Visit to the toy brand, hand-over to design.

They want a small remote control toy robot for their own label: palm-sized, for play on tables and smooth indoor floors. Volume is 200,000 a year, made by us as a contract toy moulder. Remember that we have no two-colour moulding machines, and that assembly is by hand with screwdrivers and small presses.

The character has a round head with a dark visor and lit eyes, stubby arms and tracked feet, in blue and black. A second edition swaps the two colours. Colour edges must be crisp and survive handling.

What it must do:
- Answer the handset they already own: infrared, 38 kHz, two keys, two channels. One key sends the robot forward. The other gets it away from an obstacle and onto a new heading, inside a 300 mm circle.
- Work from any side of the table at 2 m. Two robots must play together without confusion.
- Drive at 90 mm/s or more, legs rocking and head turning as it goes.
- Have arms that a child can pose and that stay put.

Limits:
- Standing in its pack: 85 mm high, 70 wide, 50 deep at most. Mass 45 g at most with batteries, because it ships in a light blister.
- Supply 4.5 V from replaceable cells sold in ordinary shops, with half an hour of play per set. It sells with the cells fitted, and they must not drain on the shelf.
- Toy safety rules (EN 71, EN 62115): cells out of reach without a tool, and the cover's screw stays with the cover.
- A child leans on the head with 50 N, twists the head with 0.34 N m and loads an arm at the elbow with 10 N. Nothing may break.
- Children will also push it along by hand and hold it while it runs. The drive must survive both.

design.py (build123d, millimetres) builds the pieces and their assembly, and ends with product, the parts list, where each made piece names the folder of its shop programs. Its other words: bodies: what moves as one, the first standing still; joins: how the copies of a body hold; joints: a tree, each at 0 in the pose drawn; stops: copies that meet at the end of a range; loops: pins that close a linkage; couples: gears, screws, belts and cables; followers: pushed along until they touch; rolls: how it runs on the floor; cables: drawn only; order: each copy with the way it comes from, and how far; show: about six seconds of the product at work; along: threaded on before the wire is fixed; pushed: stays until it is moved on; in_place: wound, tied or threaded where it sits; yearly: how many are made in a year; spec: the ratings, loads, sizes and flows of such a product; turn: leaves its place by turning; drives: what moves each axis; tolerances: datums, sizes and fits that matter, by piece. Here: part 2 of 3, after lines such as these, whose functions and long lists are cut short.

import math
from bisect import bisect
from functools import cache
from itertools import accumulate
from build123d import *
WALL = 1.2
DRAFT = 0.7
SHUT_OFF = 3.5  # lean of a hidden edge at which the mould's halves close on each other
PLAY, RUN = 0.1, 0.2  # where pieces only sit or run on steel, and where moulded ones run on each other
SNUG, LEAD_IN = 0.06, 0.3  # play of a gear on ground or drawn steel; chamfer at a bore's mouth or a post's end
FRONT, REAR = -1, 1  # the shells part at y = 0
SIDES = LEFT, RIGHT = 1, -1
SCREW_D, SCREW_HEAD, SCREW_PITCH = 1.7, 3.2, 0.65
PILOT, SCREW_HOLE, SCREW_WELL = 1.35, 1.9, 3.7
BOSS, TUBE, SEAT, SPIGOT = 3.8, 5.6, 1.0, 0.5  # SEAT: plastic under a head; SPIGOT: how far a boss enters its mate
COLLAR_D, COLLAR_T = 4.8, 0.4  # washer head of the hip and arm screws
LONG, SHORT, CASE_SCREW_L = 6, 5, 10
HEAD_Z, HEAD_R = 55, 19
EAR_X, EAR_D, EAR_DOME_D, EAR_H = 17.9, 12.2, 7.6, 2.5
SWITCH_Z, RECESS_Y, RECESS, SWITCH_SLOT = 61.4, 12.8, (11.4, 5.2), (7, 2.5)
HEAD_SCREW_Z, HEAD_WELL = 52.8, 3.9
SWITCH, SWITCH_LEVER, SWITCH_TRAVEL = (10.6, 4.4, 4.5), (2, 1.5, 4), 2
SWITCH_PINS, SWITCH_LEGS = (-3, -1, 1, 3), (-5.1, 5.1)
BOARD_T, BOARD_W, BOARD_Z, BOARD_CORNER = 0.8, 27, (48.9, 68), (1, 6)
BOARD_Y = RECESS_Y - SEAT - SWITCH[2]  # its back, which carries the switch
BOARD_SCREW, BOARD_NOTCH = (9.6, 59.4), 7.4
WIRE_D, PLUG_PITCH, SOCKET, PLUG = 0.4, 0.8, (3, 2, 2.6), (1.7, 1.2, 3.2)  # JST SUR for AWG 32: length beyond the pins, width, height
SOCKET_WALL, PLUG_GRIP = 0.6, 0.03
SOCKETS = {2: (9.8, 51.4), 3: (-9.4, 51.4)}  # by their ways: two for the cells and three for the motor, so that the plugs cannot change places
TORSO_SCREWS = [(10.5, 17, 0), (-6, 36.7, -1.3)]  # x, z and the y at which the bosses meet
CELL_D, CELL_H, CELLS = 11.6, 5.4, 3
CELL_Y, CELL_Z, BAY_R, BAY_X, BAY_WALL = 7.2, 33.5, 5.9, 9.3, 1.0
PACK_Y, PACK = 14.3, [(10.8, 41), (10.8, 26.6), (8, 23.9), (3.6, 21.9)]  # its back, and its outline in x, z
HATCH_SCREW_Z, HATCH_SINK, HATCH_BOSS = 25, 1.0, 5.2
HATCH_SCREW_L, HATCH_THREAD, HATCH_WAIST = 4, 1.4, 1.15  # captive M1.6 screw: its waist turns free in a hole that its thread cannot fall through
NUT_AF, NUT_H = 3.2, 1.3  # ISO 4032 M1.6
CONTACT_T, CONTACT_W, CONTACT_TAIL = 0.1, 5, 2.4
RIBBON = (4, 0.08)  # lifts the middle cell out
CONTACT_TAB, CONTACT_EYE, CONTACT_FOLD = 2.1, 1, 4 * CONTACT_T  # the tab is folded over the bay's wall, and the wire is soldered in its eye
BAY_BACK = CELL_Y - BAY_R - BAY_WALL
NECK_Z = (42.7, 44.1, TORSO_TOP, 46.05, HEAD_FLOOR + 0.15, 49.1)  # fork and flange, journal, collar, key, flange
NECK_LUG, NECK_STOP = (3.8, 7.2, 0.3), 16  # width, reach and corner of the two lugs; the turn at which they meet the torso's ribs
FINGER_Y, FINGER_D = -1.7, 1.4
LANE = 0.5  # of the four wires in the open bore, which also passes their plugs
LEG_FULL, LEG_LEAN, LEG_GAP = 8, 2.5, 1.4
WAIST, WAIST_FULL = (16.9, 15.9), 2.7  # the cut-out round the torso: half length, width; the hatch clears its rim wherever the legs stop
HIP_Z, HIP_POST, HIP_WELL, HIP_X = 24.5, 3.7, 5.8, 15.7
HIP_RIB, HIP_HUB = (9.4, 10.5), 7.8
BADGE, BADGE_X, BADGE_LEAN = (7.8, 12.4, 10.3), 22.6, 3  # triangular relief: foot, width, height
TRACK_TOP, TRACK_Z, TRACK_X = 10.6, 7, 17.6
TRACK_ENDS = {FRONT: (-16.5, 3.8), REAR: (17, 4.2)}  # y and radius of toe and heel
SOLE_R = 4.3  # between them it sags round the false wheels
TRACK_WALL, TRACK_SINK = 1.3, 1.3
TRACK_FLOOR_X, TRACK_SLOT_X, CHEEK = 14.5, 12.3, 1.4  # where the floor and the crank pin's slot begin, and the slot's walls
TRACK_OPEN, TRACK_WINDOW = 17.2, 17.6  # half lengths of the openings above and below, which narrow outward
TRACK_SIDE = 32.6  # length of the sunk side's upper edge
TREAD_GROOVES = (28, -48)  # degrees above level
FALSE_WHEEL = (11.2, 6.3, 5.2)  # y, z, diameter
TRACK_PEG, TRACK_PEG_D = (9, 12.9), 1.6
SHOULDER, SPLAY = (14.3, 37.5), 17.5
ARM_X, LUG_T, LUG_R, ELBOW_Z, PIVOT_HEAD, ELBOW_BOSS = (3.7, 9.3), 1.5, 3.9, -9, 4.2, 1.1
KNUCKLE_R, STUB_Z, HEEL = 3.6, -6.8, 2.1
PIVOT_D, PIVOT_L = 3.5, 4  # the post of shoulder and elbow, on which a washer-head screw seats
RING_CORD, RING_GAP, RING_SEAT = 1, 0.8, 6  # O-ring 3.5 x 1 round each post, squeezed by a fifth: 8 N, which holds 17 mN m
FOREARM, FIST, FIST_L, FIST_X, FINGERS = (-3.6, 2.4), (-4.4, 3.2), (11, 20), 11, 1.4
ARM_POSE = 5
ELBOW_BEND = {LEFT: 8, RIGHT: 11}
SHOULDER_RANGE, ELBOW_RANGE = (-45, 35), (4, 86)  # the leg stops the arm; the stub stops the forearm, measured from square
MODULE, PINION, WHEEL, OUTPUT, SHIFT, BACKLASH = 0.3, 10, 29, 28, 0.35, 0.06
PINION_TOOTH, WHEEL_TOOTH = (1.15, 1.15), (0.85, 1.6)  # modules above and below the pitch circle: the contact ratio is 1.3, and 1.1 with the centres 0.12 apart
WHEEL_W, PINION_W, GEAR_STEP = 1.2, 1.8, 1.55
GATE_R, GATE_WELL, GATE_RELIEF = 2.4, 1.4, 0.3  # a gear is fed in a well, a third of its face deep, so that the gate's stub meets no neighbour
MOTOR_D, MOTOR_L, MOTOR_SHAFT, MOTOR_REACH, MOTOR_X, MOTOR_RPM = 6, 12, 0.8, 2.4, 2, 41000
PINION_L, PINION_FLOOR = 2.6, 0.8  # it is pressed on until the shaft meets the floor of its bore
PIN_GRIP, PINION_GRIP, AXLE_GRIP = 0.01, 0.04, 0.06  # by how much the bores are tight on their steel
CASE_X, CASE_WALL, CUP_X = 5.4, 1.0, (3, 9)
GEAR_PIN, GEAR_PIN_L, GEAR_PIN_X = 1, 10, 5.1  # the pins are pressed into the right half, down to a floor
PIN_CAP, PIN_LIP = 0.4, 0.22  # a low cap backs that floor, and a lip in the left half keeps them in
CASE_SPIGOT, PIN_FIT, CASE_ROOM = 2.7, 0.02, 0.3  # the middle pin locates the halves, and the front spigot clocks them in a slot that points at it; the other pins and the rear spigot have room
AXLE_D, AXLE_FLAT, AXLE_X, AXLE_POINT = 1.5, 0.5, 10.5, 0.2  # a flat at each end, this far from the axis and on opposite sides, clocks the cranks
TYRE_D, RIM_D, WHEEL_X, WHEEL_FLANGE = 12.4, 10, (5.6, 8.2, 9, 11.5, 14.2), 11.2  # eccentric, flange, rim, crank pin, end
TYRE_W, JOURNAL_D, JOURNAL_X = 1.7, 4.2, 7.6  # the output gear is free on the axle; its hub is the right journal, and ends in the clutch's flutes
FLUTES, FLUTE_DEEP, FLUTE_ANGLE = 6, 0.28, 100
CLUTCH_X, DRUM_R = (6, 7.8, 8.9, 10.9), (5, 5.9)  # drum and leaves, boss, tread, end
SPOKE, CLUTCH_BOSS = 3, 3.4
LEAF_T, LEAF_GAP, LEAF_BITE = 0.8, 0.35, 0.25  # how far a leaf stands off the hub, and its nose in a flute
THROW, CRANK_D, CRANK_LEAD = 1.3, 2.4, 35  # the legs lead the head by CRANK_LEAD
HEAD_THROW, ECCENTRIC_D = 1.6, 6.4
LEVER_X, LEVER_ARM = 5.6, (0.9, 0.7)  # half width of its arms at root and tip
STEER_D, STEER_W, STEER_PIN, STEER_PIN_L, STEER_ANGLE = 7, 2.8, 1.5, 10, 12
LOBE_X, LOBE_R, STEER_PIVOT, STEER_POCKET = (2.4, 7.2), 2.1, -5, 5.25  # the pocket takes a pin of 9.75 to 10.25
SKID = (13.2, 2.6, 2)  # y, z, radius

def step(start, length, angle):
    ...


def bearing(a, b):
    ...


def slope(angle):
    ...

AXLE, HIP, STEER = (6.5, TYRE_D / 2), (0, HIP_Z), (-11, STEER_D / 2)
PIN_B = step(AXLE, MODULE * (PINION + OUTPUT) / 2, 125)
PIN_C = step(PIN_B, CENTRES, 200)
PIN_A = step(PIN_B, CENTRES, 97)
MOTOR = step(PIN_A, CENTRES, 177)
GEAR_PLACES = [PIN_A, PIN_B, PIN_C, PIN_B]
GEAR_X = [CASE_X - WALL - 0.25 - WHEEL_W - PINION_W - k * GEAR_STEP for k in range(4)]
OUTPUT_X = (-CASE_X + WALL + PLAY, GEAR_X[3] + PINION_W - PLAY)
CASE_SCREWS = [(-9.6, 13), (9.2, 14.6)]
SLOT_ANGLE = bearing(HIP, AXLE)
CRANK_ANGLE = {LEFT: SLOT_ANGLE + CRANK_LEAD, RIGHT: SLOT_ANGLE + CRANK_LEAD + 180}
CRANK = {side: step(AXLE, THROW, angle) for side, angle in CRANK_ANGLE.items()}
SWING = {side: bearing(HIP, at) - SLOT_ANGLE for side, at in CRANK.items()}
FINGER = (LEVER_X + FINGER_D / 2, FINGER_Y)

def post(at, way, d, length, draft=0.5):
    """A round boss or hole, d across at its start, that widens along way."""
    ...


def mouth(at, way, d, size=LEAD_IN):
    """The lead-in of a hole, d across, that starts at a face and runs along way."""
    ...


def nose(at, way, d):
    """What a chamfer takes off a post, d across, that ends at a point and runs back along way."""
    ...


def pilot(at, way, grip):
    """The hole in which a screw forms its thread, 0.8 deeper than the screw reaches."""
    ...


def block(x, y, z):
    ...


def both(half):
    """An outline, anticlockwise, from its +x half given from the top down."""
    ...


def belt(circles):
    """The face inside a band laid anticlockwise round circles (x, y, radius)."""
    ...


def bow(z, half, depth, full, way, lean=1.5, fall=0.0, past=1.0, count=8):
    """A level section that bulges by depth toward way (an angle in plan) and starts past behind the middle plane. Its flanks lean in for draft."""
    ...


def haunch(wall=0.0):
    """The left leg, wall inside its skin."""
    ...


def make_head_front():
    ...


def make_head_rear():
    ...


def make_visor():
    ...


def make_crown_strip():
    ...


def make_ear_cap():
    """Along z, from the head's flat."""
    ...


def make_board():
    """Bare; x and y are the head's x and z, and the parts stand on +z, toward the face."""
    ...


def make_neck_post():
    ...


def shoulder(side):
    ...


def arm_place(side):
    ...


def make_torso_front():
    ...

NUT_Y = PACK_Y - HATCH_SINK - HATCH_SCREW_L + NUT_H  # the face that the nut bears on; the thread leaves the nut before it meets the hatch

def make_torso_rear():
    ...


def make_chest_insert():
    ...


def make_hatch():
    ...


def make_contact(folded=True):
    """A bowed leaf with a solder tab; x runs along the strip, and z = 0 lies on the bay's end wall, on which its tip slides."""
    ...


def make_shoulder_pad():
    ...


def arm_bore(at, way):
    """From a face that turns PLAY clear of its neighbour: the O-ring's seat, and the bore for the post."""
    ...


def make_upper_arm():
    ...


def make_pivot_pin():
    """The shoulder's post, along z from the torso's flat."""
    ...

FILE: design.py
def make_forearm_left():
    """About the elbow, pointing to -y; cored out from the inner side."""
    inner, outer = ARM_X
    side, (low, high), (cuff, tip) = Plane.YZ.offset(inner), FIST, FIST_L
    with BuildPart() as fist:
        with BuildSketch(side):
            with Locations((-(cuff + tip) / 2, (low + high) / 2)):
                RectangleRounded(tip - cuff, high - low, 0.5)
        extrude(amount=FIST_X - inner, taper=DRAFT)
        chamfer(fist.faces().sort_by(Axis.X)[-1].edges(), 0.4)
        with BuildSketch(Plane.YZ.offset(FIST_X)):
            with Locations((-cuff - 5.2, (low + high) / 2)):
                RectangleRounded(2, 4.6, 0.7)
        extrude(amount=0.8)
        fillet(fist.faces().sort_by(Axis.X)[-1].edges(), 0.3)
        with BuildSketch(Plane.YZ.offset(FIST_X - 0.25)):  # seam of the cuff
            with Locations((-cuff - 2.2, 0)):
                Rectangle(0.5, 12)
        extrude(amount=1, mode=Mode.SUBTRACT)
        with BuildSketch(Plane.YZ.offset(FIST_X - 2.8)):  # knuckle grooves
            with Locations((-cuff - 5.2, high)):
                with GridLocations(2, 0, 3, 1):
                    Rectangle(0.7, 0.7)
        extrude(amount=3, mode=Mode.SUBTRACT)
        with BuildSketch(Plane.YZ.offset(FIST_X - 0.35)):  # which run over the edge
            with Locations((-cuff - 5.2, high)):
                with GridLocations(2, 0, 3, 1):
                    SlotOverall(2.4, 0.66, 90)
        extrude(amount=1, mode=Mode.SUBTRACT)
    with BuildPart() as fingers:
        with BuildSketch(side):
            with Locations((-tip - FINGERS / 2 + 0.6, (low + high) / 2)):
                RectangleRounded(FINGERS + 1.2, high - low - 0.3, 0.7)
        extrude(amount=FIST_X - inner - 1.2, taper=DRAFT)
        fillet(fingers.faces().sort_by(Axis.X)[-1].edges(), 0.5)
    with BuildPart() as arm:
        with BuildSketch(side):
            Circle(KNUCKLE_R)
            with Locations((0, FOREARM[0] + 0.02)):
                Rectangle(cuff + 1, FOREARM[1] - FOREARM[0], align=(Align.MAX, Align.MIN))
            Polygon((-1, 0), (-1, FOREARM[0] + 0.02), (HEEL, FOREARM[0] + 0.02), step((0, 0), KNUCKLE_R - 0.1, -45), align=None)  # the heel stops the arm when it is straight
        extrude(amount=outer - inner - PLAY, taper=DRAFT)
        add([fist.part, fingers.part])
        with BuildSketch(side):  # thumb and the lower finger, which reach inward
            for z in (high - 0.62, low + 0.62):
                with Locations((-cuff - 2.6, z)):
                    Rectangle(4.6, WALL)
        extrude(amount=-1.3)
        with BuildSketch(side):  # the first finger, bent along the top and front edges
            Polygon((-cuff - 4, high - 0.1), (-tip + 0.3, high - 0.1), (-tip - 0.4, high - 0.8), (-tip - 0.4, low + 1.8),
                    (-tip + 0.75, low + 1.8), (-tip + 0.75, high - 1.2), (-cuff - 4, high - 1.2), align=None)
        extrude(amount=-0.8)
        with BuildSketch(Plane.YZ.offset(inner - 1.3)):
            with Locations((-cuff - 2.6, high + 0.2)):
                Rectangle(4.6, 0.7)
        extrude(amount=2.9)
        with BuildSketch(side.offset(-0.01)):
            Circle(KNUCKLE_R - WALL)
            with Locations((0, FOREARM[0] + WALL + 0.05)):
                Rectangle(cuff + 2, FOREARM[1] - FOREARM[0] - 2 * WALL - 0.1, align=(Align.MAX, Align.MIN))
            with Locations((-(cuff + tip) / 2 - 0.2, (low + high) / 2)):
                RectangleRounded(tip - cuff - 2, high - low - 2 * WALL - 0.1, 0.4)
        extrude(amount=outer - inner - WALL, taper=DRAFT, mode=Mode.SUBTRACT)
        with BuildSketch(side.offset(1)):  # the fist is cored deeper
            with Locations((-(cuff + tip) / 2 - 0.2, (low + high) / 2)):
                RectangleRounded(tip - cuff - 2.6, high - low - 2 * WALL - 0.7, 0.4)
        extrude(amount=FIST_X - inner - 1 - WALL, taper=DRAFT, mode=Mode.SUBTRACT)
        with BuildSketch(Plane.YZ.offset(FIST_X - WALL + 0.1)):  # the thumb's two hooked tips; they run on inside as ribs
            with Locations((-cuff - 2.6, high - 1.5)):
                with GridLocations(3.5, 0, 2, 1):
                    Rectangle(1, 1.8)
        extrude(amount=inner - 1.25 - FIST_X + WALL - 0.1, taper=0.5)
        seat = (outer - PIVOT_L, 0, 0)
        add(post(seat, (1, 0, 0), 2 * KNUCKLE_R - 1.6, PIVOT_L - 0.6))
        add([post(seat, (-1, 0, 0), COLLAR_D + 0.4, 2), *arm_bore((outer - PLAY, 0, 0), (-1, 0, 0))], mode=Mode.SUBTRACT)
    return arm.part


def mirrored(part, plane=Plane.YZ):
    with BuildPart() as other:
        add(part.mirror(plane))
    return other.part


def make_forearm_right():
    return mirrored(make_forearm_left())


# ---------------------------------------------------------------- legs

def waist(gap=0.0):
    return Solid.extrude(Face(bow(15, WAIST[0] + gap, WAIST[1] + gap, WAIST_FULL, 0)), (0, 0, 20))


def track_outline(gap):
    return belt([*((y, TRACK_TOP - r, r + gap) for y, r in (TRACK_ENDS[REAR], TRACK_ENDS[FRONT])), *((s * FALSE_WHEEL[0], FALSE_WHEEL[1], SOLE_R + gap) for s in (FRONT, REAR))])


def track_body(gap=0.0, start=LEG_GAP, end=TRACK_X):
    """The track's outline, gap larger, drawn outward with draft."""
    with BuildPart() as body:
        with BuildSketch(Plane.YZ.offset(start)):
            add(track_outline(gap + (LEG_GAP - start) * slope(DRAFT)))
        extrude(amount=end - start, taper=DRAFT)
    return body.part


def under_leg(start=0.0, end=TRACK_X):
    """The room that the track takes from the leg."""
    with BuildPart() as room:
        with BuildSketch(Plane.XZ):
            Polygon((start, 0), (end, 0), (end, TRACK_TOP - (end - LEG_GAP) * slope(DRAFT)), (start, TRACK_TOP + (LEG_GAP - start) * slope(DRAFT)), align=None)
        extrude(amount=25, both=True)
    return room.part


def badge_outline(inset):
    foot, width, height = BADGE
    half, low, top = width / 2 - 1.3 * inset, foot + inset, foot + height - 1.3 * inset
    with BuildSketch() as arch:
        with BuildLine():
            Line((-half, low), (half, low))
            SagittaArc((0, top), (half, low), 1 - inset / 4)
            SagittaArc((-half, low), (0, top), 1 - inset / 4)
        make_face()
        fillet(arch.vertices().group_by(Axis.Y)[0], 1)
        fillet(arch.vertices().sort_by(Axis.Y)[-1], 3 - inset)
    return arch.sketch


def make_leg():
    face = Plane((BADGE_X + BADGE[0] * slope(BADGE_LEAN), 0, 0), (0, 1, 0), (1, 0, slope(BADGE_LEAN)))
    with BuildPart() as badge:
        with BuildSketch(face.offset(-3)):
            add(badge_outline(0))
        extrude(amount=3, taper=BADGE_LEAN + 1)
        fillet(badge.faces().sort_by(Axis.X)[-1].edges(), 0.6)
        with BuildSketch(face):
            add(badge_outline(1.8))
        extrude(amount=-0.4, mode=Mode.SUBTRACT)
    with BuildPart() as room:
        add(haunch(WALL))
        add(waist())
        add(post((HIP_X - WALL, 0, HIP_Z), (1, 0, 0), HIP_HUB, 8), mode=Mode.SUBTRACT)
        add([post((TRACK_X - TRACK_SINK, s * TRACK_PEG[0], TRACK_PEG[1]), (1, 0, 0), 2.4, 6) for s in (FRONT, REAR)], mode=Mode.SUBTRACT)
    with BuildPart() as leg:
        add(haunch())
        add(badge.part)
        add([room.part, under_leg(-5)], mode=Mode.SUBTRACT)
        split(bisect_by=Plane.YZ.offset(LEG_GAP))
        add(post((HIP_RIB[1] + 0.2, 0, HIP_Z), (1, 0, 0), HIP_POST + 2.1, 4.2))
        add([post((TRACK_X - TRACK_SINK + 0.5, s * TRACK_PEG[0], TRACK_PEG[1]), (-1, 0, 0), TRACK_PEG_D, 2.3, 0) for s in (FRONT, REAR)])
        add([post((HIP_X, 0, HIP_Z), (1, 0, 0), HIP_WELL, 8, 1), post((HIP_X + 0.5, 0, HIP_Z), (-1, 0, 0), HIP_POST + 0.2, 7)], mode=Mode.SUBTRACT)
        add(mouth((HIP_RIB[1] + 0.2, 0, HIP_Z), (1, 0, 0), HIP_POST + 0.3), mode=Mode.SUBTRACT)
    return leg.part


TRACK_WALL_X = TRACK_X - TRACK_SINK - 1.1


def track_hollow(gap=0.0):
    with BuildPart() as hollow:
        add(track_body(gap - TRACK_WALL, 0, TRACK_WALL_X + gap))
        with BuildSketch(Plane.YZ):  # open toward the leg
            Polygon(*both([(TRACK_OPEN + gap, TRACK_PEG[1] + 4), (TRACK_OPEN + gap, TRACK_Z)]), align=None)
        extrude(amount=TRACK_WALL_X + gap, taper=SHUT_OFF)
        with BuildSketch(Plane.YZ):  # window for the wheels
            Polygon(*both([(TRACK_WINDOW + gap, TRACK_Z - 1), (TRACK_WINDOW + gap, 0)]), align=None)
        extrude(amount=TRACK_FLOOR_X + gap, taper=SHUT_OFF)
    return hollow.part


def make_track_left():
    face_x, wall_x = TRACK_X - TRACK_SINK, TRACK_WALL_X
    with BuildPart() as hollow:
        add(track_hollow())
        with BuildSketch(Plane.YZ.offset(wall_x + 0.5)):  # cheeks of the crank pin's slot
            for s in (-1, 1):
                with Locations(step(step(AXLE, 1.3, SLOT_ANGLE), s * (CRANK_D + RUN + CHEEK) / 2, SLOT_ANGLE + 90)):
                    Rectangle(8.4, CHEEK, SLOT_ANGLE)
        extrude(amount=TRACK_SLOT_X - wall_x - 0.5, mode=Mode.SUBTRACT)
    with BuildPart() as track:
        add(track_body())
        fillet(track.faces().sort_by(Axis.X)[-1].edges(), 0.4)
        with BuildSketch(Plane.YZ.offset(TRACK_X + 1)):  # grooves between the treads
            for angle in TREAD_GROOVES:
                for s, (y, r) in TRACK_ENDS.items():
                    with Locations(step((y, TRACK_TOP - r), r + 0.45, 90 - s * (90 - angle))):
                        Rectangle(2, 1.6, s * angle)
        extrude(amount=-TRACK_X - 1, taper=DRAFT, mode=Mode.SUBTRACT)
        with BuildSketch(Plane.YZ.offset(face_x)):  # sunk side
            add(track_outline(-TRACK_WALL - 0.15))
            with Locations((0, TRACK_Z)):
                Rectangle(TRACK_SIDE, 6, align=(Align.CENTER, Align.MIN))
        extrude(amount=2, mode=Mode.SUBTRACT)
        for s in (FRONT, REAR):
            with BuildSketch(Plane.YZ.offset(face_x)):
                with Locations((s * FALSE_WHEEL[0], FALSE_WHEEL[1])):
                    Circle(FALSE_WHEEL[2] / 2)
                    SlotOverall(3.4, 0.6, -55, mode=Mode.SUBTRACT)
            extrude(amount=0.4)
        add(hollow.part, mode=Mode.SUBTRACT)
        with BuildSketch(Plane.YZ.offset(wall_x)):  # tabs for the leg's pegs
            for s in (FRONT, REAR):
                with Locations((s * TRACK_PEG[0], TRACK_PEG[1] - 1.4)):
                    SlotCenterToCenter(2.8, 4, 90)
                with Locations((s * TRACK_PEG[0], TRACK_PEG[1])):
                    Circle((TRACK_PEG_D + PLAY) / 2, mode=Mode.SUBTRACT)
        extrude(amount=face_x - wall_x)
    return track.part


def make_track_right():
    return mirrored(make_track_left())


# ---------------------------------------------------------------- drive
# These pieces are built along z, which lies along the robot's x; their x and y are the robot's y and z.

def across(x, at=(0, 0), angle=0.0):
    return Location(Plane((x, *at), (0, 1, 0), (1, 0, 0))) * Rot(0, 0, angle)


def teeth(count):
    """An involute wheel with a tooth on +x."""
    shift, pitch = SHIFT if count == PINION else -SHIFT, MODULE * count / 2
    above, below = PINION_TOOTH if count == PINION else WHEEL_TOOTH
    base, root, tip = pitch * math.cos(math.radians(20)), pitch - MODULE * below, pitch + MODULE * above
    involute = lambda r: math.tan(a := math.acos(min(base / r, 1))) - a
    half = lambda r: math.degrees((MODULE * (math.pi / 2 + 2 * shift * slope(20)) - BACKLASH / 2) / (2 * pitch) + involute(pitch) - involute(r))
    radii, edges = (root, (max(base, root) + 2 * pitch + tip) / 4, tip), []
    for k in range(count):
        a = 360 * k / count
        rise, fall = ([step((0, 0), r, a + s * half(r)) for r in radii] for s in (-1, 1))
        edges += [Edge.make_three_point_arc(*rise), Edge.make_line(rise[2], fall[2]), Edge.make_three_point_arc(*fall[::-1]),
                  Edge.make_line(fall[0], step((0, 0), root, a + 360 / count - half(root)))]
    return Face(Wire(edges))


def gear(stages, bore):
    """Rows of teeth (count, width), one on the other, on one bore with a lead-in at z = 0."""
    with BuildPart() as wheel:
        z = 0
        for count, width in stages:
            with BuildSketch(Plane.XY.offset(z)):
                add(teeth(count))
            extrude(amount=width)
            z += width
        Hole(bore / 2)
        add(mouth((0, 0, 0), (0, 0, 1), bore, 0.15), mode=Mode.SUBTRACT)
    return wheel.part


def make_pinion():
    """Its bore is shut, and its teeth are chamfered, at the end that slides into mesh."""
    with BuildPart() as pinion:
        add(gear([(PINION, PINION_L)], MOTOR_SHAFT - PINION_GRIP))
        add(post((0, 0, PINION_L), (0, 0, -1), MOTOR_SHAFT, PINION_FLOOR, 0))
        add(nose((0, 0, PINION_L), (0, 0, -1), MODULE * (PINION + 2 * PINION_TOOTH[0])), mode=Mode.SUBTRACT)
    return pinion.part


def gate_floor(top, width):
    """The middle of the well's floor, in a wheel of that width whose face lies at top."""
    return 0, -GATE_R, top - width / 3


def make_compound_gear():
    with BuildPart() as compound:
        add(gear([(PINION, PINION_W), (WHEEL, WHEEL_W)], GEAR_PIN + SNUG))
        add(post(gate_floor(PINION_W + WHEEL_W, WHEEL_W), (0, 0, 1), GATE_WELL, 1, 10), mode=Mode.SUBTRACT)
    return compound.part


def vee(tip, length):
    """A flute or a leaf's nose, on +y: its point lies tip from the axis, and is blunted."""
    half = lambda y: (y - tip) * slope(FLUTE_ANGLE / 2) + 0.08
    return Face(Wire.make_polygon(both([(half(tip + length), tip + length), (half(tip), tip)])))


def make_output_gear():
    hub, width = JOURNAL_X + OUTPUT_X[0], OUTPUT_X[1] - OUTPUT_X[0]
    with BuildPart() as output:
        with BuildSketch():
            add(teeth(OUTPUT))
        extrude(amount=width)
        Cylinder(JOURNAL_D / 2, hub, align=(Align.CENTER, Align.CENTER, Align.MAX))
        chamfer(output.faces().sort_by(Axis.Z)[0].edges(), 0.2)
        with BuildSketch(Plane.XY.offset(-hub)):
            with PolarLocations(0, FLUTES):
                add(vee(JOURNAL_D / 2 - FLUTE_DEEP, FLUTE_DEEP + 0.1))
        extrude(amount=JOURNAL_X - CLUTCH_X[0] + 0.4, mode=Mode.SUBTRACT)
        Hole((AXLE_D + SNUG) / 2)
        add([mouth((0, 0, width), (0, 0, -1), AXLE_D + SNUG, 0.2), post(gate_floor(width, width), (0, 0, 1), GATE_WELL, 1, 10)], mode=Mode.SUBTRACT)
    return output.part


def gear_angles():
    """How the output gear, the four compound gears (last first) and the pinion stand so that their teeth mesh."""
    angles, at, count = [CRANK_ANGLE[LEFT]], AXLE, OUTPUT
    for place in [*GEAR_PLACES[::-1], MOTOR]:
        way = bearing(at, place)
        angles.append(way + 180 + 180 / PINION + (way - angles[-1]) * count / PINION)
        at, count = place, WHEEL
    return angles


WHEEL_ROOM = MODULE * (WHEEL / 2 + WHEEL_TOOTH[0]) + 0.22


def case_outline(wall=0.0):
    r = WHEEL_ROOM + CASE_WALL - wall
    return belt([(*AXLE, r - 0.15), (*CASE_SCREWS[1], 2.2 - wall), (*HIP, 2.9 - wall), (*CASE_SCREWS[0], 2.2 - wall), (*PIN_C, r)])


def steer_travel(x):
    return (x - STEER_PIVOT) * slope(STEER_ANGLE)


def nose_outline():
    return belt([(STEER[0] - steer_travel(STEER_PIN_L / 2), STEER[1], LOBE_R), (*STEER, LOBE_R)])


def nose_arm():
    return belt([(STEER[0] + 0.8, STEER[1] + 0.4, 1.4), (PIN_C[0] - 1.5, PIN_C[1] - 3.4, 1.8)])

def gearbox_half(side):
    """Built as the left half is, from the parting up along +z."""
    floor = CASE_X - WALL
    stacks = {PIN_A: (GEAR_X[0], GEAR_X[0]), PIN_B: (GEAR_X[3], GEAR_X[1]), PIN_C: (GEAR_X[2], GEAR_X[2])}
    ends = {at: side * ((top + PINION_W + WHEEL_W if side == LEFT else low) + side * PLAY) for at, (low, top) in stacks.items()}
    with BuildPart() as bosses:  # they space the gears on their pins
        add([post((*at, z), (0, 0, 1), 3.4, CASE_X - 0.5 - z) for at, z in ends.items()])
        if side == LEFT:
            add(post((*step(MOTOR, 3, 177), MOTOR_X + 0.02), (0, 0, 1), 1.8, 2.6))  # the motor's stop
        for at, x in zip([*GEAR_PLACES, AXLE], [*(x + PINION_W for x in GEAR_X), OUTPUT_X[0]]):
            others = [o for o, z in ends.items() if o != at and z < max(side * x, side * (x + WHEEL_W)) + 0.1]
            for other in others:
                add(post((*at, -5), (0, 0, 1), 2 * WHEEL_ROOM, 5.25 + max(side * x, side * (x + WHEEL_W + (at == AXLE))), 0) & post((*other, -5), (0, 0, 1), 5, 12, 0) or [], mode=Mode.SUBTRACT)
    with BuildPart() as case:
        with BuildSketch():
            add(case_outline())
        extrude(amount=CASE_X, taper=DRAFT)
        with BuildSketch():  # the tail, which ends in a skid,
            add(belt([SKID, (AXLE[0] + 4, AXLE[1] - 1, 2)]))
            y, z = NUT_Y - NUT_H - RUN, HATCH_SCREW_Z - 1  # and the horn, which keeps the hatch's nut in its pocket
            Polygon((y, z), (y - 7, z), (y - 5, z - 4), (y, z - 1.3), align=None)
        extrude(amount=LEG_GAP - 0.3)
        with BuildSketch(Plane.XY.offset(LOBE_X[0])):  # the nose, which carries the front wheel
            add(nose_arm())
        extrude(amount=CASE_X - LOBE_X[0] - 0.3)
        with BuildSketch(Plane.XY.offset(LOBE_X[0])):
            add(nose_outline())
        extrude(amount=LOBE_X[1] - LOBE_X[0], taper=DRAFT)
        with BuildSketch():
            add(case_outline(CASE_WALL))
        extrude(amount=floor, taper=DRAFT, mode=Mode.SUBTRACT)
        if side == LEFT:  # the floor is relieved where the first gear's gate passes
            add(post((*PIN_A, floor + GATE_RELIEF), (0, 0, -1), 2 * GATE_R + GATE_WELL, 1), mode=Mode.SUBTRACT)
        add([post((*at, 0), (0, 0, 1), 4, CASE_X - 0.5) for at in CASE_SCREWS])
        add(bosses.part)
        capped = stacks if side == RIGHT else [PIN_C]  # on the left, the head lever passes over the other two
        add([post((*at, CASE_X + PIN_CAP), (0, 0, -1), 2.5, 0.7) for at in capped])
        add(post((*HIP, HIP_X + 0.15), (0, 0, -1), HIP_POST, HIP_X - floor))
        add([nose((*HIP, HIP_X + 0.15), (0, 0, -1), HIP_POST), pilot((*HIP, HIP_X + 0.15), (0, 0, -1), LONG), post((*HIP, 8), (0, 0, -1), 1.5, 5)], mode=Mode.SUBTRACT)
        bore, end = (AXLE_D + PLAY, CASE_X - PIN_LIP) if side == LEFT else (JOURNAL_D + 1.5 * PLAY, GEAR_PIN_X)
        add([post((*AXLE, 0), (0, 0, 1), bore, 9, 0), mouth((*AXLE, floor), (0, 0, 1), bore, 0.25)], mode=Mode.SUBTRACT)
        for at, z in ends.items():
            hole = GEAR_PIN + (-PIN_GRIP if side == RIGHT else PIN_FIT if at == PIN_B else CASE_ROOM)
            add([post((*at, end), (0, 0, -1), hole, GEAR_PIN_L, 0), mouth((*at, z), (0, 0, 1), hole, 0.2)], mode=Mode.SUBTRACT)
            if side == LEFT:
                add(post((*at, floor), (0, 0, 1), GEAR_PIN - 0.4, 2, 0), mode=Mode.SUBTRACT)
        for x, more in ((LOBE_X[0], 0.06), (STEER_POCKET, 0)):  # the front wheel's pin rolls along this slot's roof: rearward as the robot advances, forward in reverse
            with BuildSketch(Plane.XY.offset(x)):
                travel = steer_travel(STEER_PIN_L / 2) if side == LEFT else max(steer_travel(-x), 0.02)
                with Locations((STEER[0] - travel / 2, STEER[1])):
                    SlotCenterToCenter(travel, STEER_PIN + RUN + more)
        loft(ruled=True, mode=Mode.SUBTRACT)
        if side == LEFT:
            add([post((*at, -SPIGOT), (0, 0, 1), CASE_SPIGOT, 1, 0) for at in CASE_SCREWS])
            add([post((*MOTOR, floor - 0.1), (0, 0, 1), 4.2, 3, 0), *(pilot((*at, -0.5), (0, 0, 1), CASE_X) for at in CASE_SCREWS)], mode=Mode.SUBTRACT)
        else:
            add(post((*MOTOR, CUP_X[1]), (0, 0, -1), MOTOR_D + 2.2, CUP_X[1] - floor))
            with BuildSketch(Plane.XY.offset(CUP_X[0])):  # the motor's sleeve goes on inside
                with Locations(MOTOR):
                    Circle(MOTOR_D / 2 + 1)
                add(belt([(*MOTOR, 1.4), (*step(MOTOR, 4.4, bearing(MOTOR, PIN_A)), 0.9)]))
            extrude(amount=floor - CUP_X[0] + 0.1, taper=-DRAFT)
            add([post((*MOTOR, CUP_X[0]), (0, 0, 1), MOTOR_D - PLAY, 7), mouth((*MOTOR, CUP_X[1]), (0, 0, -1), MOTOR_D)], mode=Mode.SUBTRACT)
            add([post((*at, CASE_X + 0.5), (0, 0, -1), SCREW_HOLE, 7) for at in CASE_SCREWS], mode=Mode.SUBTRACT)
            with BuildSketch():  # sockets for the spigots
                with Locations(CASE_SCREWS[0]):
                    SlotCenterToCenter(CASE_ROOM, CASE_SPIGOT + SNUG, bearing(CASE_SCREWS[0], PIN_B))
                with Locations(CASE_SCREWS[1]):
                    Circle((CASE_SPIGOT + CASE_ROOM) / 2)
            extrude(amount=SPIGOT + 0.05, mode=Mode.SUBTRACT)
    return case.part


def make_gearbox_left():
    return gearbox_half(LEFT)


def make_gearbox_right():
    return mirrored(gearbox_half(RIGHT), Plane.XY)


def axle_end(grip=0.0):
    """The section at the axle's ends, grip smaller; its flat looks away from the crank pin."""
    with BuildSketch() as section:
        Circle((AXLE_D - grip) / 2)
        split(bisect_by=Plane.YZ.offset(grip / 2 - AXLE_FLAT))
    return section.sketch


def make_axle():
    with BuildPart() as axle:
        Cylinder(AXLE_D / 2, 2 * AXLE_X)
        chamfer(axle.edges().filter_by(GeomType.CIRCLE), AXLE_POINT)
        add([block((-s * AXLE_FLAT, -s * AXLE_D), (-1, 1), (s * WHEEL_X[0], s * (AXLE_X + 1))) for s in SIDES], mode=Mode.SUBTRACT)
    return axle.part


def axle_socket(start):
    """The axle is pressed in until it meets the floor."""
    with BuildPart() as socket:
        with BuildSketch(Plane.XY.offset(start)):
            add(axle_end(AXLE_GRIP))
        extrude(amount=AXLE_X - start)
        add(Solid.make_cone(AXLE_D / 2 + 0.2, AXLE_FLAT - 0.1, 0.55, Plane.XY.offset(start - 0.01)))
    return socket.part


def crank_pin(start):
    with BuildPart() as pin:
        with BuildSketch(Plane.XY.offset(start)):
            with Locations((THROW, 0)):
                Circle(CRANK_D / 2)
        extrude(amount=WHEEL_X[4] - start)
        chamfer(pin.faces().sort_by(Axis.Z)[-1].edges(), LEAD_IN)
    return pin.part


def make_drive_wheel():
    """The tyre lies in its groove, and its eccentric works the head lever."""
    with BuildPart() as drive:
        with BuildSketch(Plane.XY.offset(WHEEL_X[0])):
            with Locations(step((0, 0), HEAD_THROW, -CRANK_LEAD)):
                Circle(ECCENTRIC_D / 2)
        extrude(amount=WHEEL_X[1] - WHEEL_X[0])
        with BuildSketch(Plane.XY.offset(WHEEL_X[1])):
            Circle(WHEEL_FLANGE / 2)
        extrude(amount=WHEEL_X[3] - WHEEL_X[1])
        for end in (0, -1):
            chamfer(drive.faces().sort_by(Axis.Z)[end].edges(), LEAD_IN)
        add(crank_pin(WHEEL_X[3]))
        with BuildSketch(Plane.XY.offset(WHEEL_X[2])):
            Circle(WHEEL_FLANGE)
            Circle(RIM_D / 2, mode=Mode.SUBTRACT)
        extrude(amount=TYRE_W + PLAY, mode=Mode.SUBTRACT)
        add(axle_socket(WHEEL_X[0]), mode=Mode.SUBTRACT)
        add(post((*step((0, 0), HEAD_THROW + 1.1, -CRANK_LEAD), WHEEL_X[1] + 1), (0, 0, -1), 1.8, 5, 1), mode=Mode.SUBTRACT)  # cores out the eccentric
    return drive.part


def make_tyre():
    with BuildPart() as tyre:
        with BuildSketch(Plane.XY.offset(WHEEL_X[2])):
            Circle(TYRE_D / 2)
        extrude(amount=TYRE_W)
        fillet(tyre.edges().filter_by(GeomType.CIRCLE), 0.5)
        add(post((0, 0, 0), (0, 0, 1), RIM_D - 0.25, 20, 0), mode=Mode.SUBTRACT)
    return tyre.part


def make_clutch_wheel():
    """The right wheel, keyed on the axle like the left one. Its bare tread pushes with up to 0.04 N, so that the robot sets off and climbs straight,
    and slips in the turn, which asks 0.8 mN m of a front wheel that grips with 1.7.
    Two leaves take the drive from the output gear's flutes. If the toy is pushed or held they ride over at 7 to 10 mN m and 50 MPa; the teeth bear 26."""
    (start, boss, tread, end), (inner, outer), leaf = CLUTCH_X, DRUM_R, JOURNAL_D / 2 + LEAF_GAP
    with BuildPart() as wheel:
        with BuildSketch(Plane.XZ):
            Polygon((inner, start), (outer - 0.04, start), (outer, tread - 0.3), (TYRE_D / 2, tread), (TYRE_D / 2, end - 0.3), (TYRE_D / 2 - 0.3, end),
                    (inner, end), (inner - 0.04, JOURNAL_X), align=None)
        revolve(axis=Axis.Z)
        with BuildSketch(Plane.XY.offset(start)):
            with PolarLocations(0, 2):
                Polygon((0.9, leaf), (0.9, leaf + LEAF_T), (-4.2, leaf + LEAF_T), (-4.8, leaf), align=None)
                add(vee(JOURNAL_D / 2 - LEAF_BITE, LEAF_BITE + LEAF_GAP + 0.02))
        extrude(amount=JOURNAL_X - start)
        with BuildSketch(Plane.XY.offset(end)):
            Rectangle(2 * outer, SPOKE)
            Circle(inner + 0.3, mode=Mode.INTERSECT)
        extrude(amount=-1.5)
        add(post((0, 0, boss), (0, 0, 1), CLUTCH_BOSS, WHEEL_X[3] - boss, 0))
        add(crank_pin(end))
        add(axle_socket(boss), mode=Mode.SUBTRACT)
    return wheel.part


def make_front_wheel():
    """Soft, and tight on its pin, which turns with it."""
    hub = LOBE_X[0] - 0.45
    with BuildPart() as front:
        Cylinder(STEER_D / 2, STEER_W)
        fillet(front.edges().filter_by(GeomType.CIRCLE), STEER_W / 2 - 0.2)
        Cylinder(1.6, 2 * hub)
        add(post((0, 0, -3), (0, 0, 1), STEER_PIN - 0.2, 6, 0), mode=Mode.SUBTRACT)
        add([mouth((0, 0, s * hub), (0, 0, -s), STEER_PIN - 0.2, 0.25) for s in SIDES], mode=Mode.SUBTRACT)
    return front.part


def make_head_lever():
    """Rocks on the left hip post: its fork rides on the eccentric, its finger turns the neck.
    If a hand holds the head against its stop, the two slim arms give 3.4 mm at 1.5 N and 35 MPa."""
    (root, tip), top, hub = LEVER_ARM, NECK_Z[0] - 2.5, HIP_POST / 2 + 1.2
    with BuildPart() as lever:
        with BuildSketch() as outline:
            with Locations(HIP):
                Circle(hub)
            add(belt([(FINGER_Y, HIP_Z + 1, root), (FINGER_Y, top, tip + 0.04)]))
            add(belt([(*step(HIP, 2, SLOT_ANGLE), root), (*step(AXLE, -5.9, SLOT_ANGLE), tip)]))
            fillet(outline.vertices().filter_by(lambda v: abs(math.dist((v.X, v.Y), HIP) - hub) < 0.01 and v.X < hub - 0.1), 0.8)
            with Locations(Pos(*AXLE) * Rot(0, 0, SLOT_ANGLE)):
                with Locations((-HEAD_THROW - RUN, 0)):
                    Circle(ECCENTRIC_D / 2 + 1.3)
                    Rectangle(4.3, ECCENTRIC_D + 2.6, align=(Align.MIN, Align.CENTER))
                with Locations((3 - HEAD_THROW - RUN, 0)):
                    SlotCenterToCenter(6, ECCENTRIC_D + RUN, mode=Mode.SUBTRACT)
        extrude(amount=FINGER_D)
        add(post((FINGER_Y, top, FINGER_D / 2), (0, 1, 0), FINGER_D - 0.02, NECK_Z[1] - 0.45 - top, 0))
        add(post((*HIP, FINGER_D), (0, 0, 1), 2 * hub - 0.2, HIP_RIB[0] - RUN - LEVER_X - FINGER_D, 0))
        add([post((*HIP, 5), (0, 0, -1), HIP_POST + RUN + PLAY, 6), mouth((*HIP, 0), (0, 0, 1), HIP_POST + RUN + 2 * PLAY, 0.2)], mode=Mode.SUBTRACT)
    return lever.part


# ---------------------------------------------------------------- bought parts

def make_screw(length, d=SCREW_D, collar=False):
    """Cross-recessed pan head; a thread-forming screw without a collar has a point, and the hatch's screw a waist."""
    base, height = COLLAR_T * collar, 1.3 if d < SCREW_D else 1.4
    with BuildPart() as screw:
        Cylinder(SCREW_HEAD / 2, height, align=(Align.CENTER, Align.CENTER, Align.MIN))
        fillet(screw.edges().sort_by(Axis.Z)[-1], 0.6)
        if collar:
            Cylinder(COLLAR_D / 2, base, align=(Align.CENTER, Align.CENTER, Align.MIN))
        Cylinder(d / 2, length, align=(Align.CENTER, Align.CENTER, Align.MAX))
        if d < SCREW_D:
            add(Solid.make_cylinder(d, length - HATCH_THREAD, Plane.XY.offset(HATCH_THREAD - length)) - post((0, 0, 0), (0, 0, -1), HATCH_WAIST, length, 0), mode=Mode.SUBTRACT)
        elif not collar:
            add(Solid.make_cylinder(d, 0.8 * d, Plane.XY.offset(-length)) - Solid.make_cone(0.15, d / 2, 0.8 * d, Plane.XY.offset(-length)), mode=Mode.SUBTRACT)
        with BuildSketch(Plane.XY.offset(height)):
            Rectangle(2, 0.45)
            Rectangle(0.45, 2)
        extrude(amount=-0.8, mode=Mode.SUBTRACT)
    return screw.part


def make_nut():
    with BuildPart() as nut:
        with BuildSketch():
            RegularPolygon(NUT_AF / 2, 6, major_radius=False)
            Circle(0.8, mode=Mode.SUBTRACT)
        extrude(amount=NUT_H)
    return nut.part


def make_dowel(d, length):
    with BuildPart() as pin:
        Cylinder(d / 2, length, align=(Align.CENTER, Align.CENTER, Align.MIN))
        chamfer(pin.edges().filter_by(GeomType.CIRCLE), d / 10)
    return pin.part


def make_cell():
    with BuildPart() as cell:
        Cylinder(CELL_D / 2, CELL_H - 0.5, align=(Align.CENTER, Align.CENTER, Align.MIN))
        fillet(cell.edges().filter_by(GeomType.CIRCLE), 0.5)
        Cylinder(4.5, CELL_H, align=(Align.CENTER, Align.CENTER, Align.MIN))
    return cell.part


def make_ribbon():
    """Glued to the trough's floor, it lies round the middle cell and ends loose under the hatch."""
    width, t = RIBBON
    r = CELL_D / 2 + 0.01 + t / 2
    with BuildPart() as ribbon:
        with BuildSketch(Plane.YZ):
            with BuildLine():
                start = step((CELL_Y, CELL_Z), r, -90.6)
                glued = Line(step(start, 5, -0.6), start)
                JernArc(start, glued % 1, r, -300)
            trace(line_width=t)
        extrude(amount=width / 2, both=True)
    return ribbon.part


def make_ring():
    with BuildPart() as ring:
        Torus((PIVOT_D + RING_CORD) / 2, RING_CORD / 2)
    return ring.part


def plug_outline(ways, grip=0.0):
    """Grip larger than the socket's mouth, and with the rib that keys it."""
    with BuildSketch() as outline:
        Rectangle(PLUG[0] + (ways - 1) * PLUG_PITCH + grip, PLUG[1] + grip)
        with Locations((0, PLUG[1] / 2)):
            Rectangle(0.6, 0.4)
    return outline.sketch


def make_socket(ways):
    with BuildPart() as socket:
        Box(SOCKET[0] + (ways - 1) * PLUG_PITCH, *SOCKET[1:], align=(Align.CENTER, Align.CENTER, Align.MIN))
        with BuildSketch(Plane.XY.offset(SOCKET_WALL)):
            add(plug_outline(ways))
        extrude(amount=SOCKET[2], mode=Mode.SUBTRACT)
    return socket.part


def make_plug(ways):
    with BuildPart() as plug:
        with BuildSketch(Plane.XY.offset(SOCKET_WALL)):
            add(plug_outline(ways, PLUG_GRIP))
        extrude(amount=PLUG[2])
        chamfer(plug.faces().sort_by(Axis.Z)[0].edges(), 0.15)
    return plug.part


def make_motor_can():
    with BuildPart() as can:
        Cylinder(MOTOR_D / 2, MOTOR_L, align=(Align.CENTER, Align.CENTER, Align.MAX))
        fillet(can.edges().group_by(Axis.Z)[-1], 0.4)
        Cylinder(1.1, 1)  # the front bearing's nose
        with Locations((0, 0, -MOTOR_L)):
            Cylinder(MOTOR_D / 2 - 0.5, 0.8, mode=Mode.SUBTRACT)
        with Locations((0, 0, 0.5)):
            Hole(MOTOR_SHAFT / 2 + 0.03, MOTOR_L - 1.5)
    return can.part


def make_motor_shaft():
    with BuildPart() as shaft:
        with Locations((0, 0, MOTOR_REACH)):
            Cylinder(MOTOR_SHAFT / 2, MOTOR_REACH + MOTOR_L - 3, align=(Align.CENTER, Align.CENTER, Align.MAX))
        chamfer(shaft.edges().group_by(Axis.Z)[-1], 0.1)
    return shaft.part


def make_switch_body():
    length, width, height = SWITCH
    with BuildPart() as body:
        with Locations((0, 0, height / 2)):
            Box(length - 0.4, width - 0.4, height)
            with Locations((0, 0, 0.4)):
                Box(length, width, height - 0.8)  # steel frame
        with Locations((0, 0, height)):
            Box(SWITCH_LEVER[0] + 2 * SWITCH_TRAVEL + 0.2, SWITCH_LEVER[1] + 0.2, 2, mode=Mode.SUBTRACT)
        with Locations(*[(x, 0, -1.2) for x in SWITCH_PINS]):
            Box(0.6, 0.4, 4)
        with Locations(*[(x, 0, -1) for x in SWITCH_LEGS]):
            Box(0.3, 1.1, 4)
    return body.part


def make_switch_lever():
    with BuildPart() as lever:
        with Locations((-SWITCH_TRAVEL, 0, SWITCH[2] - 0.95)):
            Box(*SWITCH_LEVER[:2], SWITCH_LEVER[2] + 0.95, align=(Align.CENTER, Align.CENTER, Align.MIN))
        with Locations((-SWITCH_TRAVEL, 0, SWITCH[2] + SWITCH_LEVER[2])):  # grooves for the finger
            with GridLocations(0.7, 0, 2, 1):
                Box(0.25, SWITCH_LEVER[1], 0.4, mode=Mode.SUBTRACT)
    return lever.part


# ---------------------------------------------------------------- assembly

def facing(at, way, x_dir=None):
    return Location(Plane(origin=at, x_dir=x_dir, z_dir=way))


def swung(side):
    return Pos(0, 0, HIP_Z) * Rot(SWING[side], 0, 0) * Pos(0, 0, -HIP_Z)


def elbow(side):
    return Pos(side * SHOULDER[0], 0, SHOULDER[1]) * Rot(0, -side * SPLAY, 0) * Rot(ARM_POSE, 0, 0) * Pos(0, 0, ELBOW_Z) * Rot(ELBOW_BEND[side], 0, 0)


def wheel_place(side):
    return across(0, AXLE, CRANK_ANGLE[side]) * Rot(0 if side == LEFT else 180, 0, 0)


X, BACK, Z = [1, 0, 0], [0, 1, 0], [0, 0, 1]
ARM_PIVOTS = [facing((ARM_X[1], 0, ELBOW_Z), (-1, 0, 0), BACK), facing((-PLAY, 0, 0), X, BACK)]  # the feet of the elbow's and the shoulder's posts

if __name__ == "__main__":
    angles = gear_angles()
    ear, pad, upper_arm, leg = make_ear_cap(), make_shoulder_pad(), make_upper_arm(), make_leg()
    compound, contact, cell = make_compound_gear(), make_contact(), make_cell()
    gear_pin, shell_screw, case_screw, board_screw = make_dowel(GEAR_PIN, GEAR_PIN_L), make_screw(LONG), make_screw(CASE_SCREW_L), make_screw(SHORT)
    hip_screw, arm_screw, pivot_pin, ring = make_screw(LONG, collar=True), make_screw(SHORT, collar=True), make_pivot_pin(), make_ring()
    board = Location(Plane.XZ.offset(-BOARD_Y))
    switch = facing((0, BOARD_Y, SWITCH_Z), BACK, (1, 0, 0))
    assembly = Compound(children=[
        Location() * make_torso_front(),  # Torso front-1
        Location() * make_torso_rear(),  # Torso rear-1
        Location() * make_chest_insert(),  # Chest insert-1
        Location() * make_hatch(),  # Hatch-1
        facing((0, PACK_Y - HATCH_SINK, HATCH_SCREW_Z), BACK) * make_screw(HATCH_SCREW_L, 1.6),  # Hatch screw-1
        facing((0, NUT_Y, HATCH_SCREW_Z), (0, -1, 0), (1, 0, 0)) * make_nut(),  # Hatch nut-1
        *[facing((s * (BAY_X + 0.02), 0, CELL_Z), (-s, 0, 0), BACK) * contact for s in SIDES],  # Contact
        *[facing(((CELLS / 2 - k) * CELL_H, CELL_Y, CELL_Z), (-1, 0, 0)) * cell for k in range(CELLS)],  # Cell
        Location() * make_ribbon(),  # Ribbon-1
        *[facing((x, y + SPIGOT + SEAT, z), BACK) * shell_screw for x, z, y in [*TORSO_SCREWS, (0, HEAD_SCREW_Z, 0)]],  # Shell screw
        across(0) * make_gearbox_left(),  # Gearbox left-1
        across(0) * make_gearbox_right(),  # Gearbox right-1
        *[facing((-CASE_X, *at), (-1, 0, 0)) * case_screw for at in CASE_SCREWS],  # Case screw
        across(MOTOR_X, MOTOR) * make_motor_can(),  # Motor-1
        across(MOTOR_X, MOTOR) * make_motor_shaft(),  # Motor shaft-1
        across(MOTOR_X + MOTOR_REACH + PINION_FLOOR - PINION_L, MOTOR, angles[5]) * make_pinion(),  # Pinion-1
        *[across(-GEAR_PIN_X, at) * gear_pin for at in (PIN_A, PIN_B, PIN_C)],  # Gear pin
        *[across(x, at, angle) * compound for x, at, angle in zip(GEAR_X, GEAR_PLACES, angles[4:0:-1])],  # Compound gear
        across(OUTPUT_X[0], AXLE, angles[0]) * make_output_gear(),  # Output gear-1
        wheel_place(LEFT) * make_axle(),  # Axle-1
        wheel_place(LEFT) * make_drive_wheel(),  # Drive wheel-1
        wheel_place(LEFT) * make_tyre(),  # Tyre-1
        wheel_place(RIGHT) * make_clutch_wheel(),  # Clutch wheel-1
        across(-STEER_PIN_L / 2, STEER) * make_dowel(STEER_PIN, STEER_PIN_L),  # Front wheel pin-1
        across(0, STEER) * make_front_wheel(),  # Front wheel-1
        across(LEVER_X) * make_head_lever(),  # Head lever-1
        *[swung(s) * Rot(0, 0, 0 if s == LEFT else 180) * leg for s in SIDES],  # Leg
        swung(LEFT) * make_track_left(),  # Track left-1
        swung(RIGHT) * make_track_right(),  # Track right-1
        *[facing((s * (HIP_X + 0.15), 0, HIP_Z), (s, 0, 0)) * hip_screw for s in SIDES],  # Hip screw
        *[arm_place(s) * pad for s in SIDES],  # Shoulder pad
        *[arm_place(s) * upper_arm for s in SIDES],  # Upper arm
        elbow(LEFT) * make_forearm_left(),  # Forearm left-1
        elbow(RIGHT) * make_forearm_right(),  # Forearm right-1
        *[shoulder(s) * facing((-PLAY, 0, 0), X, BACK) * pivot_pin for s in SIDES],  # Pivot pin
        *[arm_place(s) * seat * Pos(0, 0, RING_GAP / 2) * ring for seat in ARM_PIVOTS for s in SIDES],  # Friction ring
        *[arm_place(s) * seat * Pos(0, 0, PIVOT_L) * arm_screw for seat in ARM_PIVOTS for s in SIDES],  # Arm screw
        Location() * make_neck_post(),  # Neck post-1
        Location() * make_head_front(),  # Head front-1
        Location() * make_head_rear(),  # Head rear-1
        Location() * make_visor(),  # Visor-1
        Location() * make_crown_strip(),  # Crown strip-1
        *[facing((s * EAR_X, 0, HEAD_Z), (s, 0, 0)) * ear for s in SIDES],  # Ear cap
        board * make_board(),  # Board-1
        board * Pos(*SOCKETS[2], BOARD_T) * make_socket(2),  # Cell socket-1
        board * Pos(*SOCKETS[2], BOARD_T) * make_plug(2),  # Cell plug-1
        board * Pos(*SOCKETS[3], BOARD_T) * make_socket(3),  # Motor socket-1
        board * Pos(*SOCKETS[3], BOARD_T) * make_plug(3),  # Motor plug-1
        switch * make_switch_body(),  # Switch-1
        switch * Pos(SWITCH_TRAVEL, 0, 0) * make_switch_lever(),  # Switch lever-1
        *[facing((s * BOARD_SCREW[0], BOARD_Y - BOARD_T, BOARD_SCREW[1]), (0, -1, 0)) * board_screw for s in SIDES],  # Board screw
    ])

BLUE, BLACK, WHITE = "#1e9ff0 plastic", "#141416 plastic", "#ecebe2 plastic"
MOTOR_NAME = f"coreless motor {MOTOR_D} x {MOTOR_L}, shaft {MOTOR_SHAFT}, 3.7 V, {MOTOR_RPM} rpm, 15 ohm, 25 mA idle"
SWITCH_NAME = "slide switch SP3T, 3 positions, 10.6 x 4.4, 2 mm travel, lever 4, 0.3 A"


def made(names, material, finish, **more):
    return {name: {"folder": name.lower().replace(" ", "_"), "material": material, "finish": finish, **more} for name in names}


def hinge(name, on, moves, at, axis=X, **more):
    return {"name": name, "type": "hinge", "on": on, "moves": moves, "at": list(at), "axis": list(axis), **more}


def rock(throw, drawn=0.0):
    """The range through which a crank on the axle rocks a lever on the hip, with the slot's play."""
    return [round(s * math.degrees(math.asin((throw + RUN / 2) / math.dist(HIP, AXLE))) - drawn, 1) for s in (-1, 1)]


def arm_joints(word, side, k):
    place, axis = arm_place(side), (math.cos(math.radians(SPLAY)), 0, side * math.sin(math.radians(SPLAY)))
    return [hinge(f"{word} shoulder", "torso", f"{word} upper arm", place.position, axis, range=list(SHOULDER_RANGE), holds_by=[f"Friction ring-{k + 2}", f"Upper arm-{k}"]),
            hinge(f"{word} elbow", f"{word} upper arm", f"{word} forearm", (place * Pos(ARM_X[1] - 1, 0, ELBOW_Z)).position, axis,
                  range=[end - ELBOW_BEND[side] for end in ELBOW_RANGE], holds_by=[f"Friction ring-{k}", f"Forearm {word}-1"])]


def arm_way(side, local):
    return list((arm_place(side) * Pos(local)).position - arm_place(side).position)


def wire(colour, ways, pin, start, bends, lane):
    """From a terminal in the torso, up its lane in the neck's bore, to its way in a plug."""
    x, z = SOCKETS[ways][0] + (pin - (ways + 1) / 2) * PLUG_PITCH, SOCKETS[ways][1]
    side = math.copysign(1, x)
    neck = [["torso", [*lane, NECK_Z[0] - 1.5], Z], ["head", [*lane, NECK_Z[4] - 0.6], Z], ["head", [side * 3.4, 2 * lane[1] - 1.6, NECK_Z[5] + 1], [side, -0.2, 0.1]]]
    plug = [["head", [x, BOARD_Y - BOARD_T - SOCKET_WALL - PLUG[2] - ahead, z], BACK] for ahead in (1.2, 0)]
    return {"d": WIRE_D, "finish": f"{colour} plastic", "through": [*(["torso", *point] for point in (start, *bends)), *neck, *plug]}


def cell_tail(side):
    return [[side * (BAY_X + CONTACT_FOLD + CONTACT_TAB - CONTACT_EYE), BAY_BACK - CONTACT_T, CELL_Z], [0, -1, 0]]


def motor_tag(k):
    return [[MOTOR_X - MOTOR_L + 0.4, MOTOR[0] - MOTOR_D / 5 * k, MOTOR[1]], [-1, 0, 0.6]]


def motor_way(k):
    y = MOTOR[0] - 0.6 - 0.6 * k
    return [[[-11.8, MOTOR[0] - MOTOR_D / 5 * k, MOTOR[1] + 3], Z], [[-11.6, y, HIP_Z + 2.6], Z], [[-7, y, 30.6], [1, 0, 0.3]], [[-1.4, -2.6 - 0.7 * k, 36], [0.3, 0.3, 1]]]


WIRES = [("red", 2, 1, cell_tail(LEFT), [[[6.2, -6.6, CELL_Z + 0.6], [-1, 0, 0.2]], [[2.6, -2.6, 37], [-0.5, 0.8, 1]]], (LANE, LANE)),
         ("black", 2, 2, cell_tail(RIGHT), [[[-8, -3, CELL_Z - 0.2], [1, 0, 0]], [[-3, -1.4, CELL_Z - 0.2], [1, 0, 0]], [[0.2, -0.9, 37], Z]], (LANE, -LANE)),
         ("blue", 3, 1, motor_tag(1), motor_way(1), (-LANE, -LANE)), ("white", 3, 3, motor_tag(-1), motor_way(-1), (-LANE, LANE))]
ARMS = (("left", 1, LEFT), ("right", 2, RIGHT))

product = {
    "name": "Remote control toy robot",
    "yearly": 200000,
    "pieces": {
        **made(["Torso front", "Torso rear", "Hatch", "Gearbox left", "Gearbox right", "Leg", "Shoulder pad", "Head front", "Head rear"], "ABS", BLUE),
        **made(["Chest insert", "Track left", "Track right", "Upper arm", "Forearm left", "Forearm right", "Ear cap"], "ABS", BLACK),
        **made(["Visor"], "PC", "#0c0c12 smoked plastic"),  # it passes a quarter of the lamps' light at the thin eye rings, and a twentieth elsewhere
        **made(["Crown strip"], "PC", "#22090c plastic"),  # deep red: it passes infrared
        **made(["Pinion", "Compound gear", "Output gear", "Drive wheel", "Clutch wheel", "Head lever"], "acetal (POM)", WHITE),  # greased
        **made(["Neck post", "Pivot pin"], "acetal (POM)", BLACK),
        **made(["Front wheel"], "TPU", "#8d9094 rubber"),
        **made(["Tyre"], "TPE", "#d9d6c4 rubber"),
        **made(["Axle"], "bolt steel 23MnB4", "nickel"),
        **made(["Contact"], "stainless spring steel 301", "nickel", flexible=True, set=True),
        **made(["Board"], "FR4", "green"),
        "Motor": {"bought": MOTOR_NAME, "material": "steel, nickel plated", "finish": "nickel", "grams": 1.3},
        "Motor shaft": {"bought": MOTOR_NAME, "material": "stainless steel", "finish": "steel", "grams": 0.045},
        "Switch": {"bought": SWITCH_NAME, "material": "zinc steel", "finish": "zinc steel", "grams": 0.46},
        "Switch lever": {"bought": SWITCH_NAME, "material": "pom", "finish": "black plastic", "grams": 0.04},
        "Cell": {"bought": "alkaline button cell LR44 (AG13), 1.5 V, 0.13 Ah", "material": "steel, nickel plated", "finish": "nickel", "grams": 1.95},
        "Ribbon": {"bought": "polyester ribbon 4 x 0.08, cut 36 long", "material": "fabric", "finish": "red fabric", "grams": 0.01},
        "Friction ring": {"bought": "O-ring 3.5 x 1, silicone, 50 Shore A", "material": "silicone", "finish": "black rubber", "grams": 0.01},
        **{f"{word} {part}": {"bought": f"JST SUR {kind}, {ways} ways, 0.8 pitch, 0.5 A", "material": "nylon", "finish": "white plastic", "grams": 0.02}
           for word, ways in (("Cell", 2), ("Motor", 3)) for part, kind in (("socket", "top-entry socket"), ("plug", "keyed plug"))},
        "Gear pin": {"bought": "ISO2338 1x10"},
        "Front wheel pin": {"bought": "ISO2338 1.5x10"},
        "Shell screw": {"bought": "TAPPING 1.7x6"},
        "Case screw": {"bought": "TAPPING 1.7x10"},
        "Board screw": {"bought": "TAPPING 1.7x5"},
        "Hatch screw": {"bought": "captive pan head screw M1.6 x 4, waisted shank, cross recess", "material": "steel", "finish": "nickel", "grams": 0.1,
                        "threads": [{"male": True, "d": 1.6, "pitch": 0.35, "from": [0, 0, HATCH_THREAD - HATCH_SCREW_L], "to": [0, 0, -HATCH_SCREW_L]}]},
        "Hatch nut": {"bought": "ISO4032 M1.6"},
        **{name: {"bought": f"washer-head thread-forming screw 1.7 x {length}, cross recess", "material": "steel", "finish": finish, "grams": grams,
                  "threads": [{"male": True, "d": SCREW_D, "pitch": -SCREW_PITCH, "from": [0, 0, 0], "to": [0, 0, -length]}]}
           for name, length, finish, grams in (("Hip screw", LONG, "nickel", 0.18), ("Arm screw", SHORT, "blackened steel", 0.17))},
    },
    "bodies": {
        "torso": ["Torso front-1"],
        "axle": ["Axle-1", "Output gear-1", "Drive wheel-1", "Tyre-1", "Clutch wheel-1"],  # the output gear turns with it until the clutch slips
        **{f"gear {k}": [f"Compound gear-{k}"] for k in (1, 2, 3, 4)},
        "rotor": ["Motor shaft-1", "Pinion-1"],
        "front pin": ["Front wheel pin-1"],
        "front wheel": ["Front wheel-1"],
        "left leg": ["Leg-1", "Track left-1"],
        "right leg": ["Leg-2", "Track right-1"],
        "head lever": ["Head lever-1"],
        "head": ["Neck post-1", "Head front-1", "Head rear-1", "Visor-1", "Crown strip-1", "Ear cap-1", "Ear cap-2", "Board-1", "Switch-1", "Board screw-1", "Board screw-2", "Shell screw-3",
                 "Cell socket-1", "Cell plug-1", "Motor socket-1", "Motor plug-1"],
        "switch lever": ["Switch lever-1"],
        "left upper arm": ["Upper arm-1", "Shoulder pad-1", "Friction ring-1", "Arm screw-1"],
        "right upper arm": ["Upper arm-2", "Shoulder pad-2", "Friction ring-2", "Arm screw-2"],
        "left forearm": ["Forearm left-1"],
        "right forearm": ["Forearm right-1"],
    },
    "joins": [
        ["Chest insert-1", "Torso front-1", "glue"], ["Visor-1", "Head front-1", "glue"],
        ["Track left-1", "Leg-1", "glue"], ["Track right-1", "Leg-2", "glue"],
        *[[f"Shoulder pad-{k}", f"Upper arm-{k}", "glue"] for k in (1, 2)],
        ["Hatch nut-1", "Torso rear-1", "press"],
        *[[f"Contact-{k}", "Torso rear-1", "stake"] for k in (1, 2)],
        ["Ribbon-1", "Torso rear-1", "glue"],
        ["Motor-1", "Gearbox right-1", "press"], *[[f"Gear pin-{k}", "Gearbox right-1", "press"] for k in (1, 2, 3)],
        ["Pinion-1", "Motor shaft-1", "press"],
        ["Drive wheel-1", "Axle-1", "press"], ["Clutch wheel-1", "Axle-1", "press"], ["Tyre-1", "Drive wheel-1", "press"],
        *[[f"{name}-1", "Board-1", "solder"] for name in ("Switch", "Cell socket", "Motor socket")],
        *[[f"{word} plug-1", f"{word} socket-1", "press"] for word in ("Cell", "Motor")],
    ],

    "joints": [
        hinge("drive", "torso", "axle", (0, *AXLE)),
        *[hinge(f"gear {k}", "torso", f"gear {k}", (x + PINION_W, *at)) for k, (x, at) in enumerate(zip(GEAR_X, GEAR_PLACES), 1)],
        hinge("rotor", "torso", "rotor", (MOTOR_X, *MOTOR)),
        hinge("steering", "torso", "front pin", (STEER_PIVOT, *STEER), Z, range=[-STEER_ANGLE, 0], holds_by="load"),
        hinge("front wheel", "front pin", "front wheel", (0, *STEER)),
        *[hinge(f"{word} hip", "torso", f"{word} leg", (side * (HIP_X - 2), *HIP), range=rock(THROW, SWING[side])) for word, _, side in ARMS],
        hinge("head lever", "torso", "head lever", (LEVER_X + 2, *HIP), range=rock(HEAD_THROW)),
        hinge("neck", "torso", "head", (0, 0, NECK_Z[1] + 0.5), Z, range=[-NECK_STOP, NECK_STOP]),
        {"name": "switch", "type": "slide", "on": "head", "moves": "switch lever", "at": [0, RECESS_Y - SEAT, SWITCH_Z], "axis": X, "range": [-SWITCH_TRAVEL, SWITCH_TRAVEL]},
        *arm_joints("left", LEFT, 1), *arm_joints("right", RIGHT, 2),
    ],
    "stops": [
        *[{"joint": f"{word} elbow", "at": end - ELBOW_BEND[side], "between": [f"Forearm {word}-1", f"Upper arm-{k}"]} for word, k, side in ARMS for end in ELBOW_RANGE],
        *[{"joint": "steering", "at": at, "between": ["Front wheel pin-1", "Gearbox left-1"]} for at in (-STEER_ANGLE, 0)],
        *[{"joint": "neck", "at": at, "between": ["Neck post-1", "Torso front-1"]} for at in (-NECK_STOP, NECK_STOP)],
    ],
    "couples": [
        {"follows": "gear 4", "drive": "drive", "ratio": -OUTPUT / PINION, "between": ["Compound gear-4", "Output gear-1"]},
        *[{"follows": f"gear {k}", "drive": f"gear {k + 1}", "ratio": -WHEEL / PINION, "between": [f"Compound gear-{k}", f"Compound gear-{k + 1}"]} for k in (3, 2, 1)],
        {"follows": "rotor", "drive": "gear 1", "ratio": -WHEEL / PINION, "between": ["Pinion-1", "Compound gear-1"]},
    ],
    "loops": [
        *[{"between": [body, "axle"], "type": "slot", "at": [side * (WHEEL_X[4] - 1), *CRANK[side]], "axis": X, "along": [0, *step((0, 0), 1, SLOT_ANGLE + SWING[side])]}
          for body, side in (("left leg", LEFT), ("right leg", RIGHT))],
        {"between": ["head lever", "axle"], "type": "slot", "at": [FINGER[0], *step(AXLE, HEAD_THROW, SLOT_ANGLE)], "axis": X, "along": [0, *step((0, 0), 1, SLOT_ANGLE)]},
    ],
    "followers": [{"joint": "neck", "between": ["Neck post-1", "Head lever-1"], "pushed": True}],
    "rolls": {"along": [0, -1, 0], "wheels": [["drive", "Tyre-1"], ["drive", "Clutch wheel-1"], ["front wheel", "Front wheel-1"]], "driven_by": "drive"},
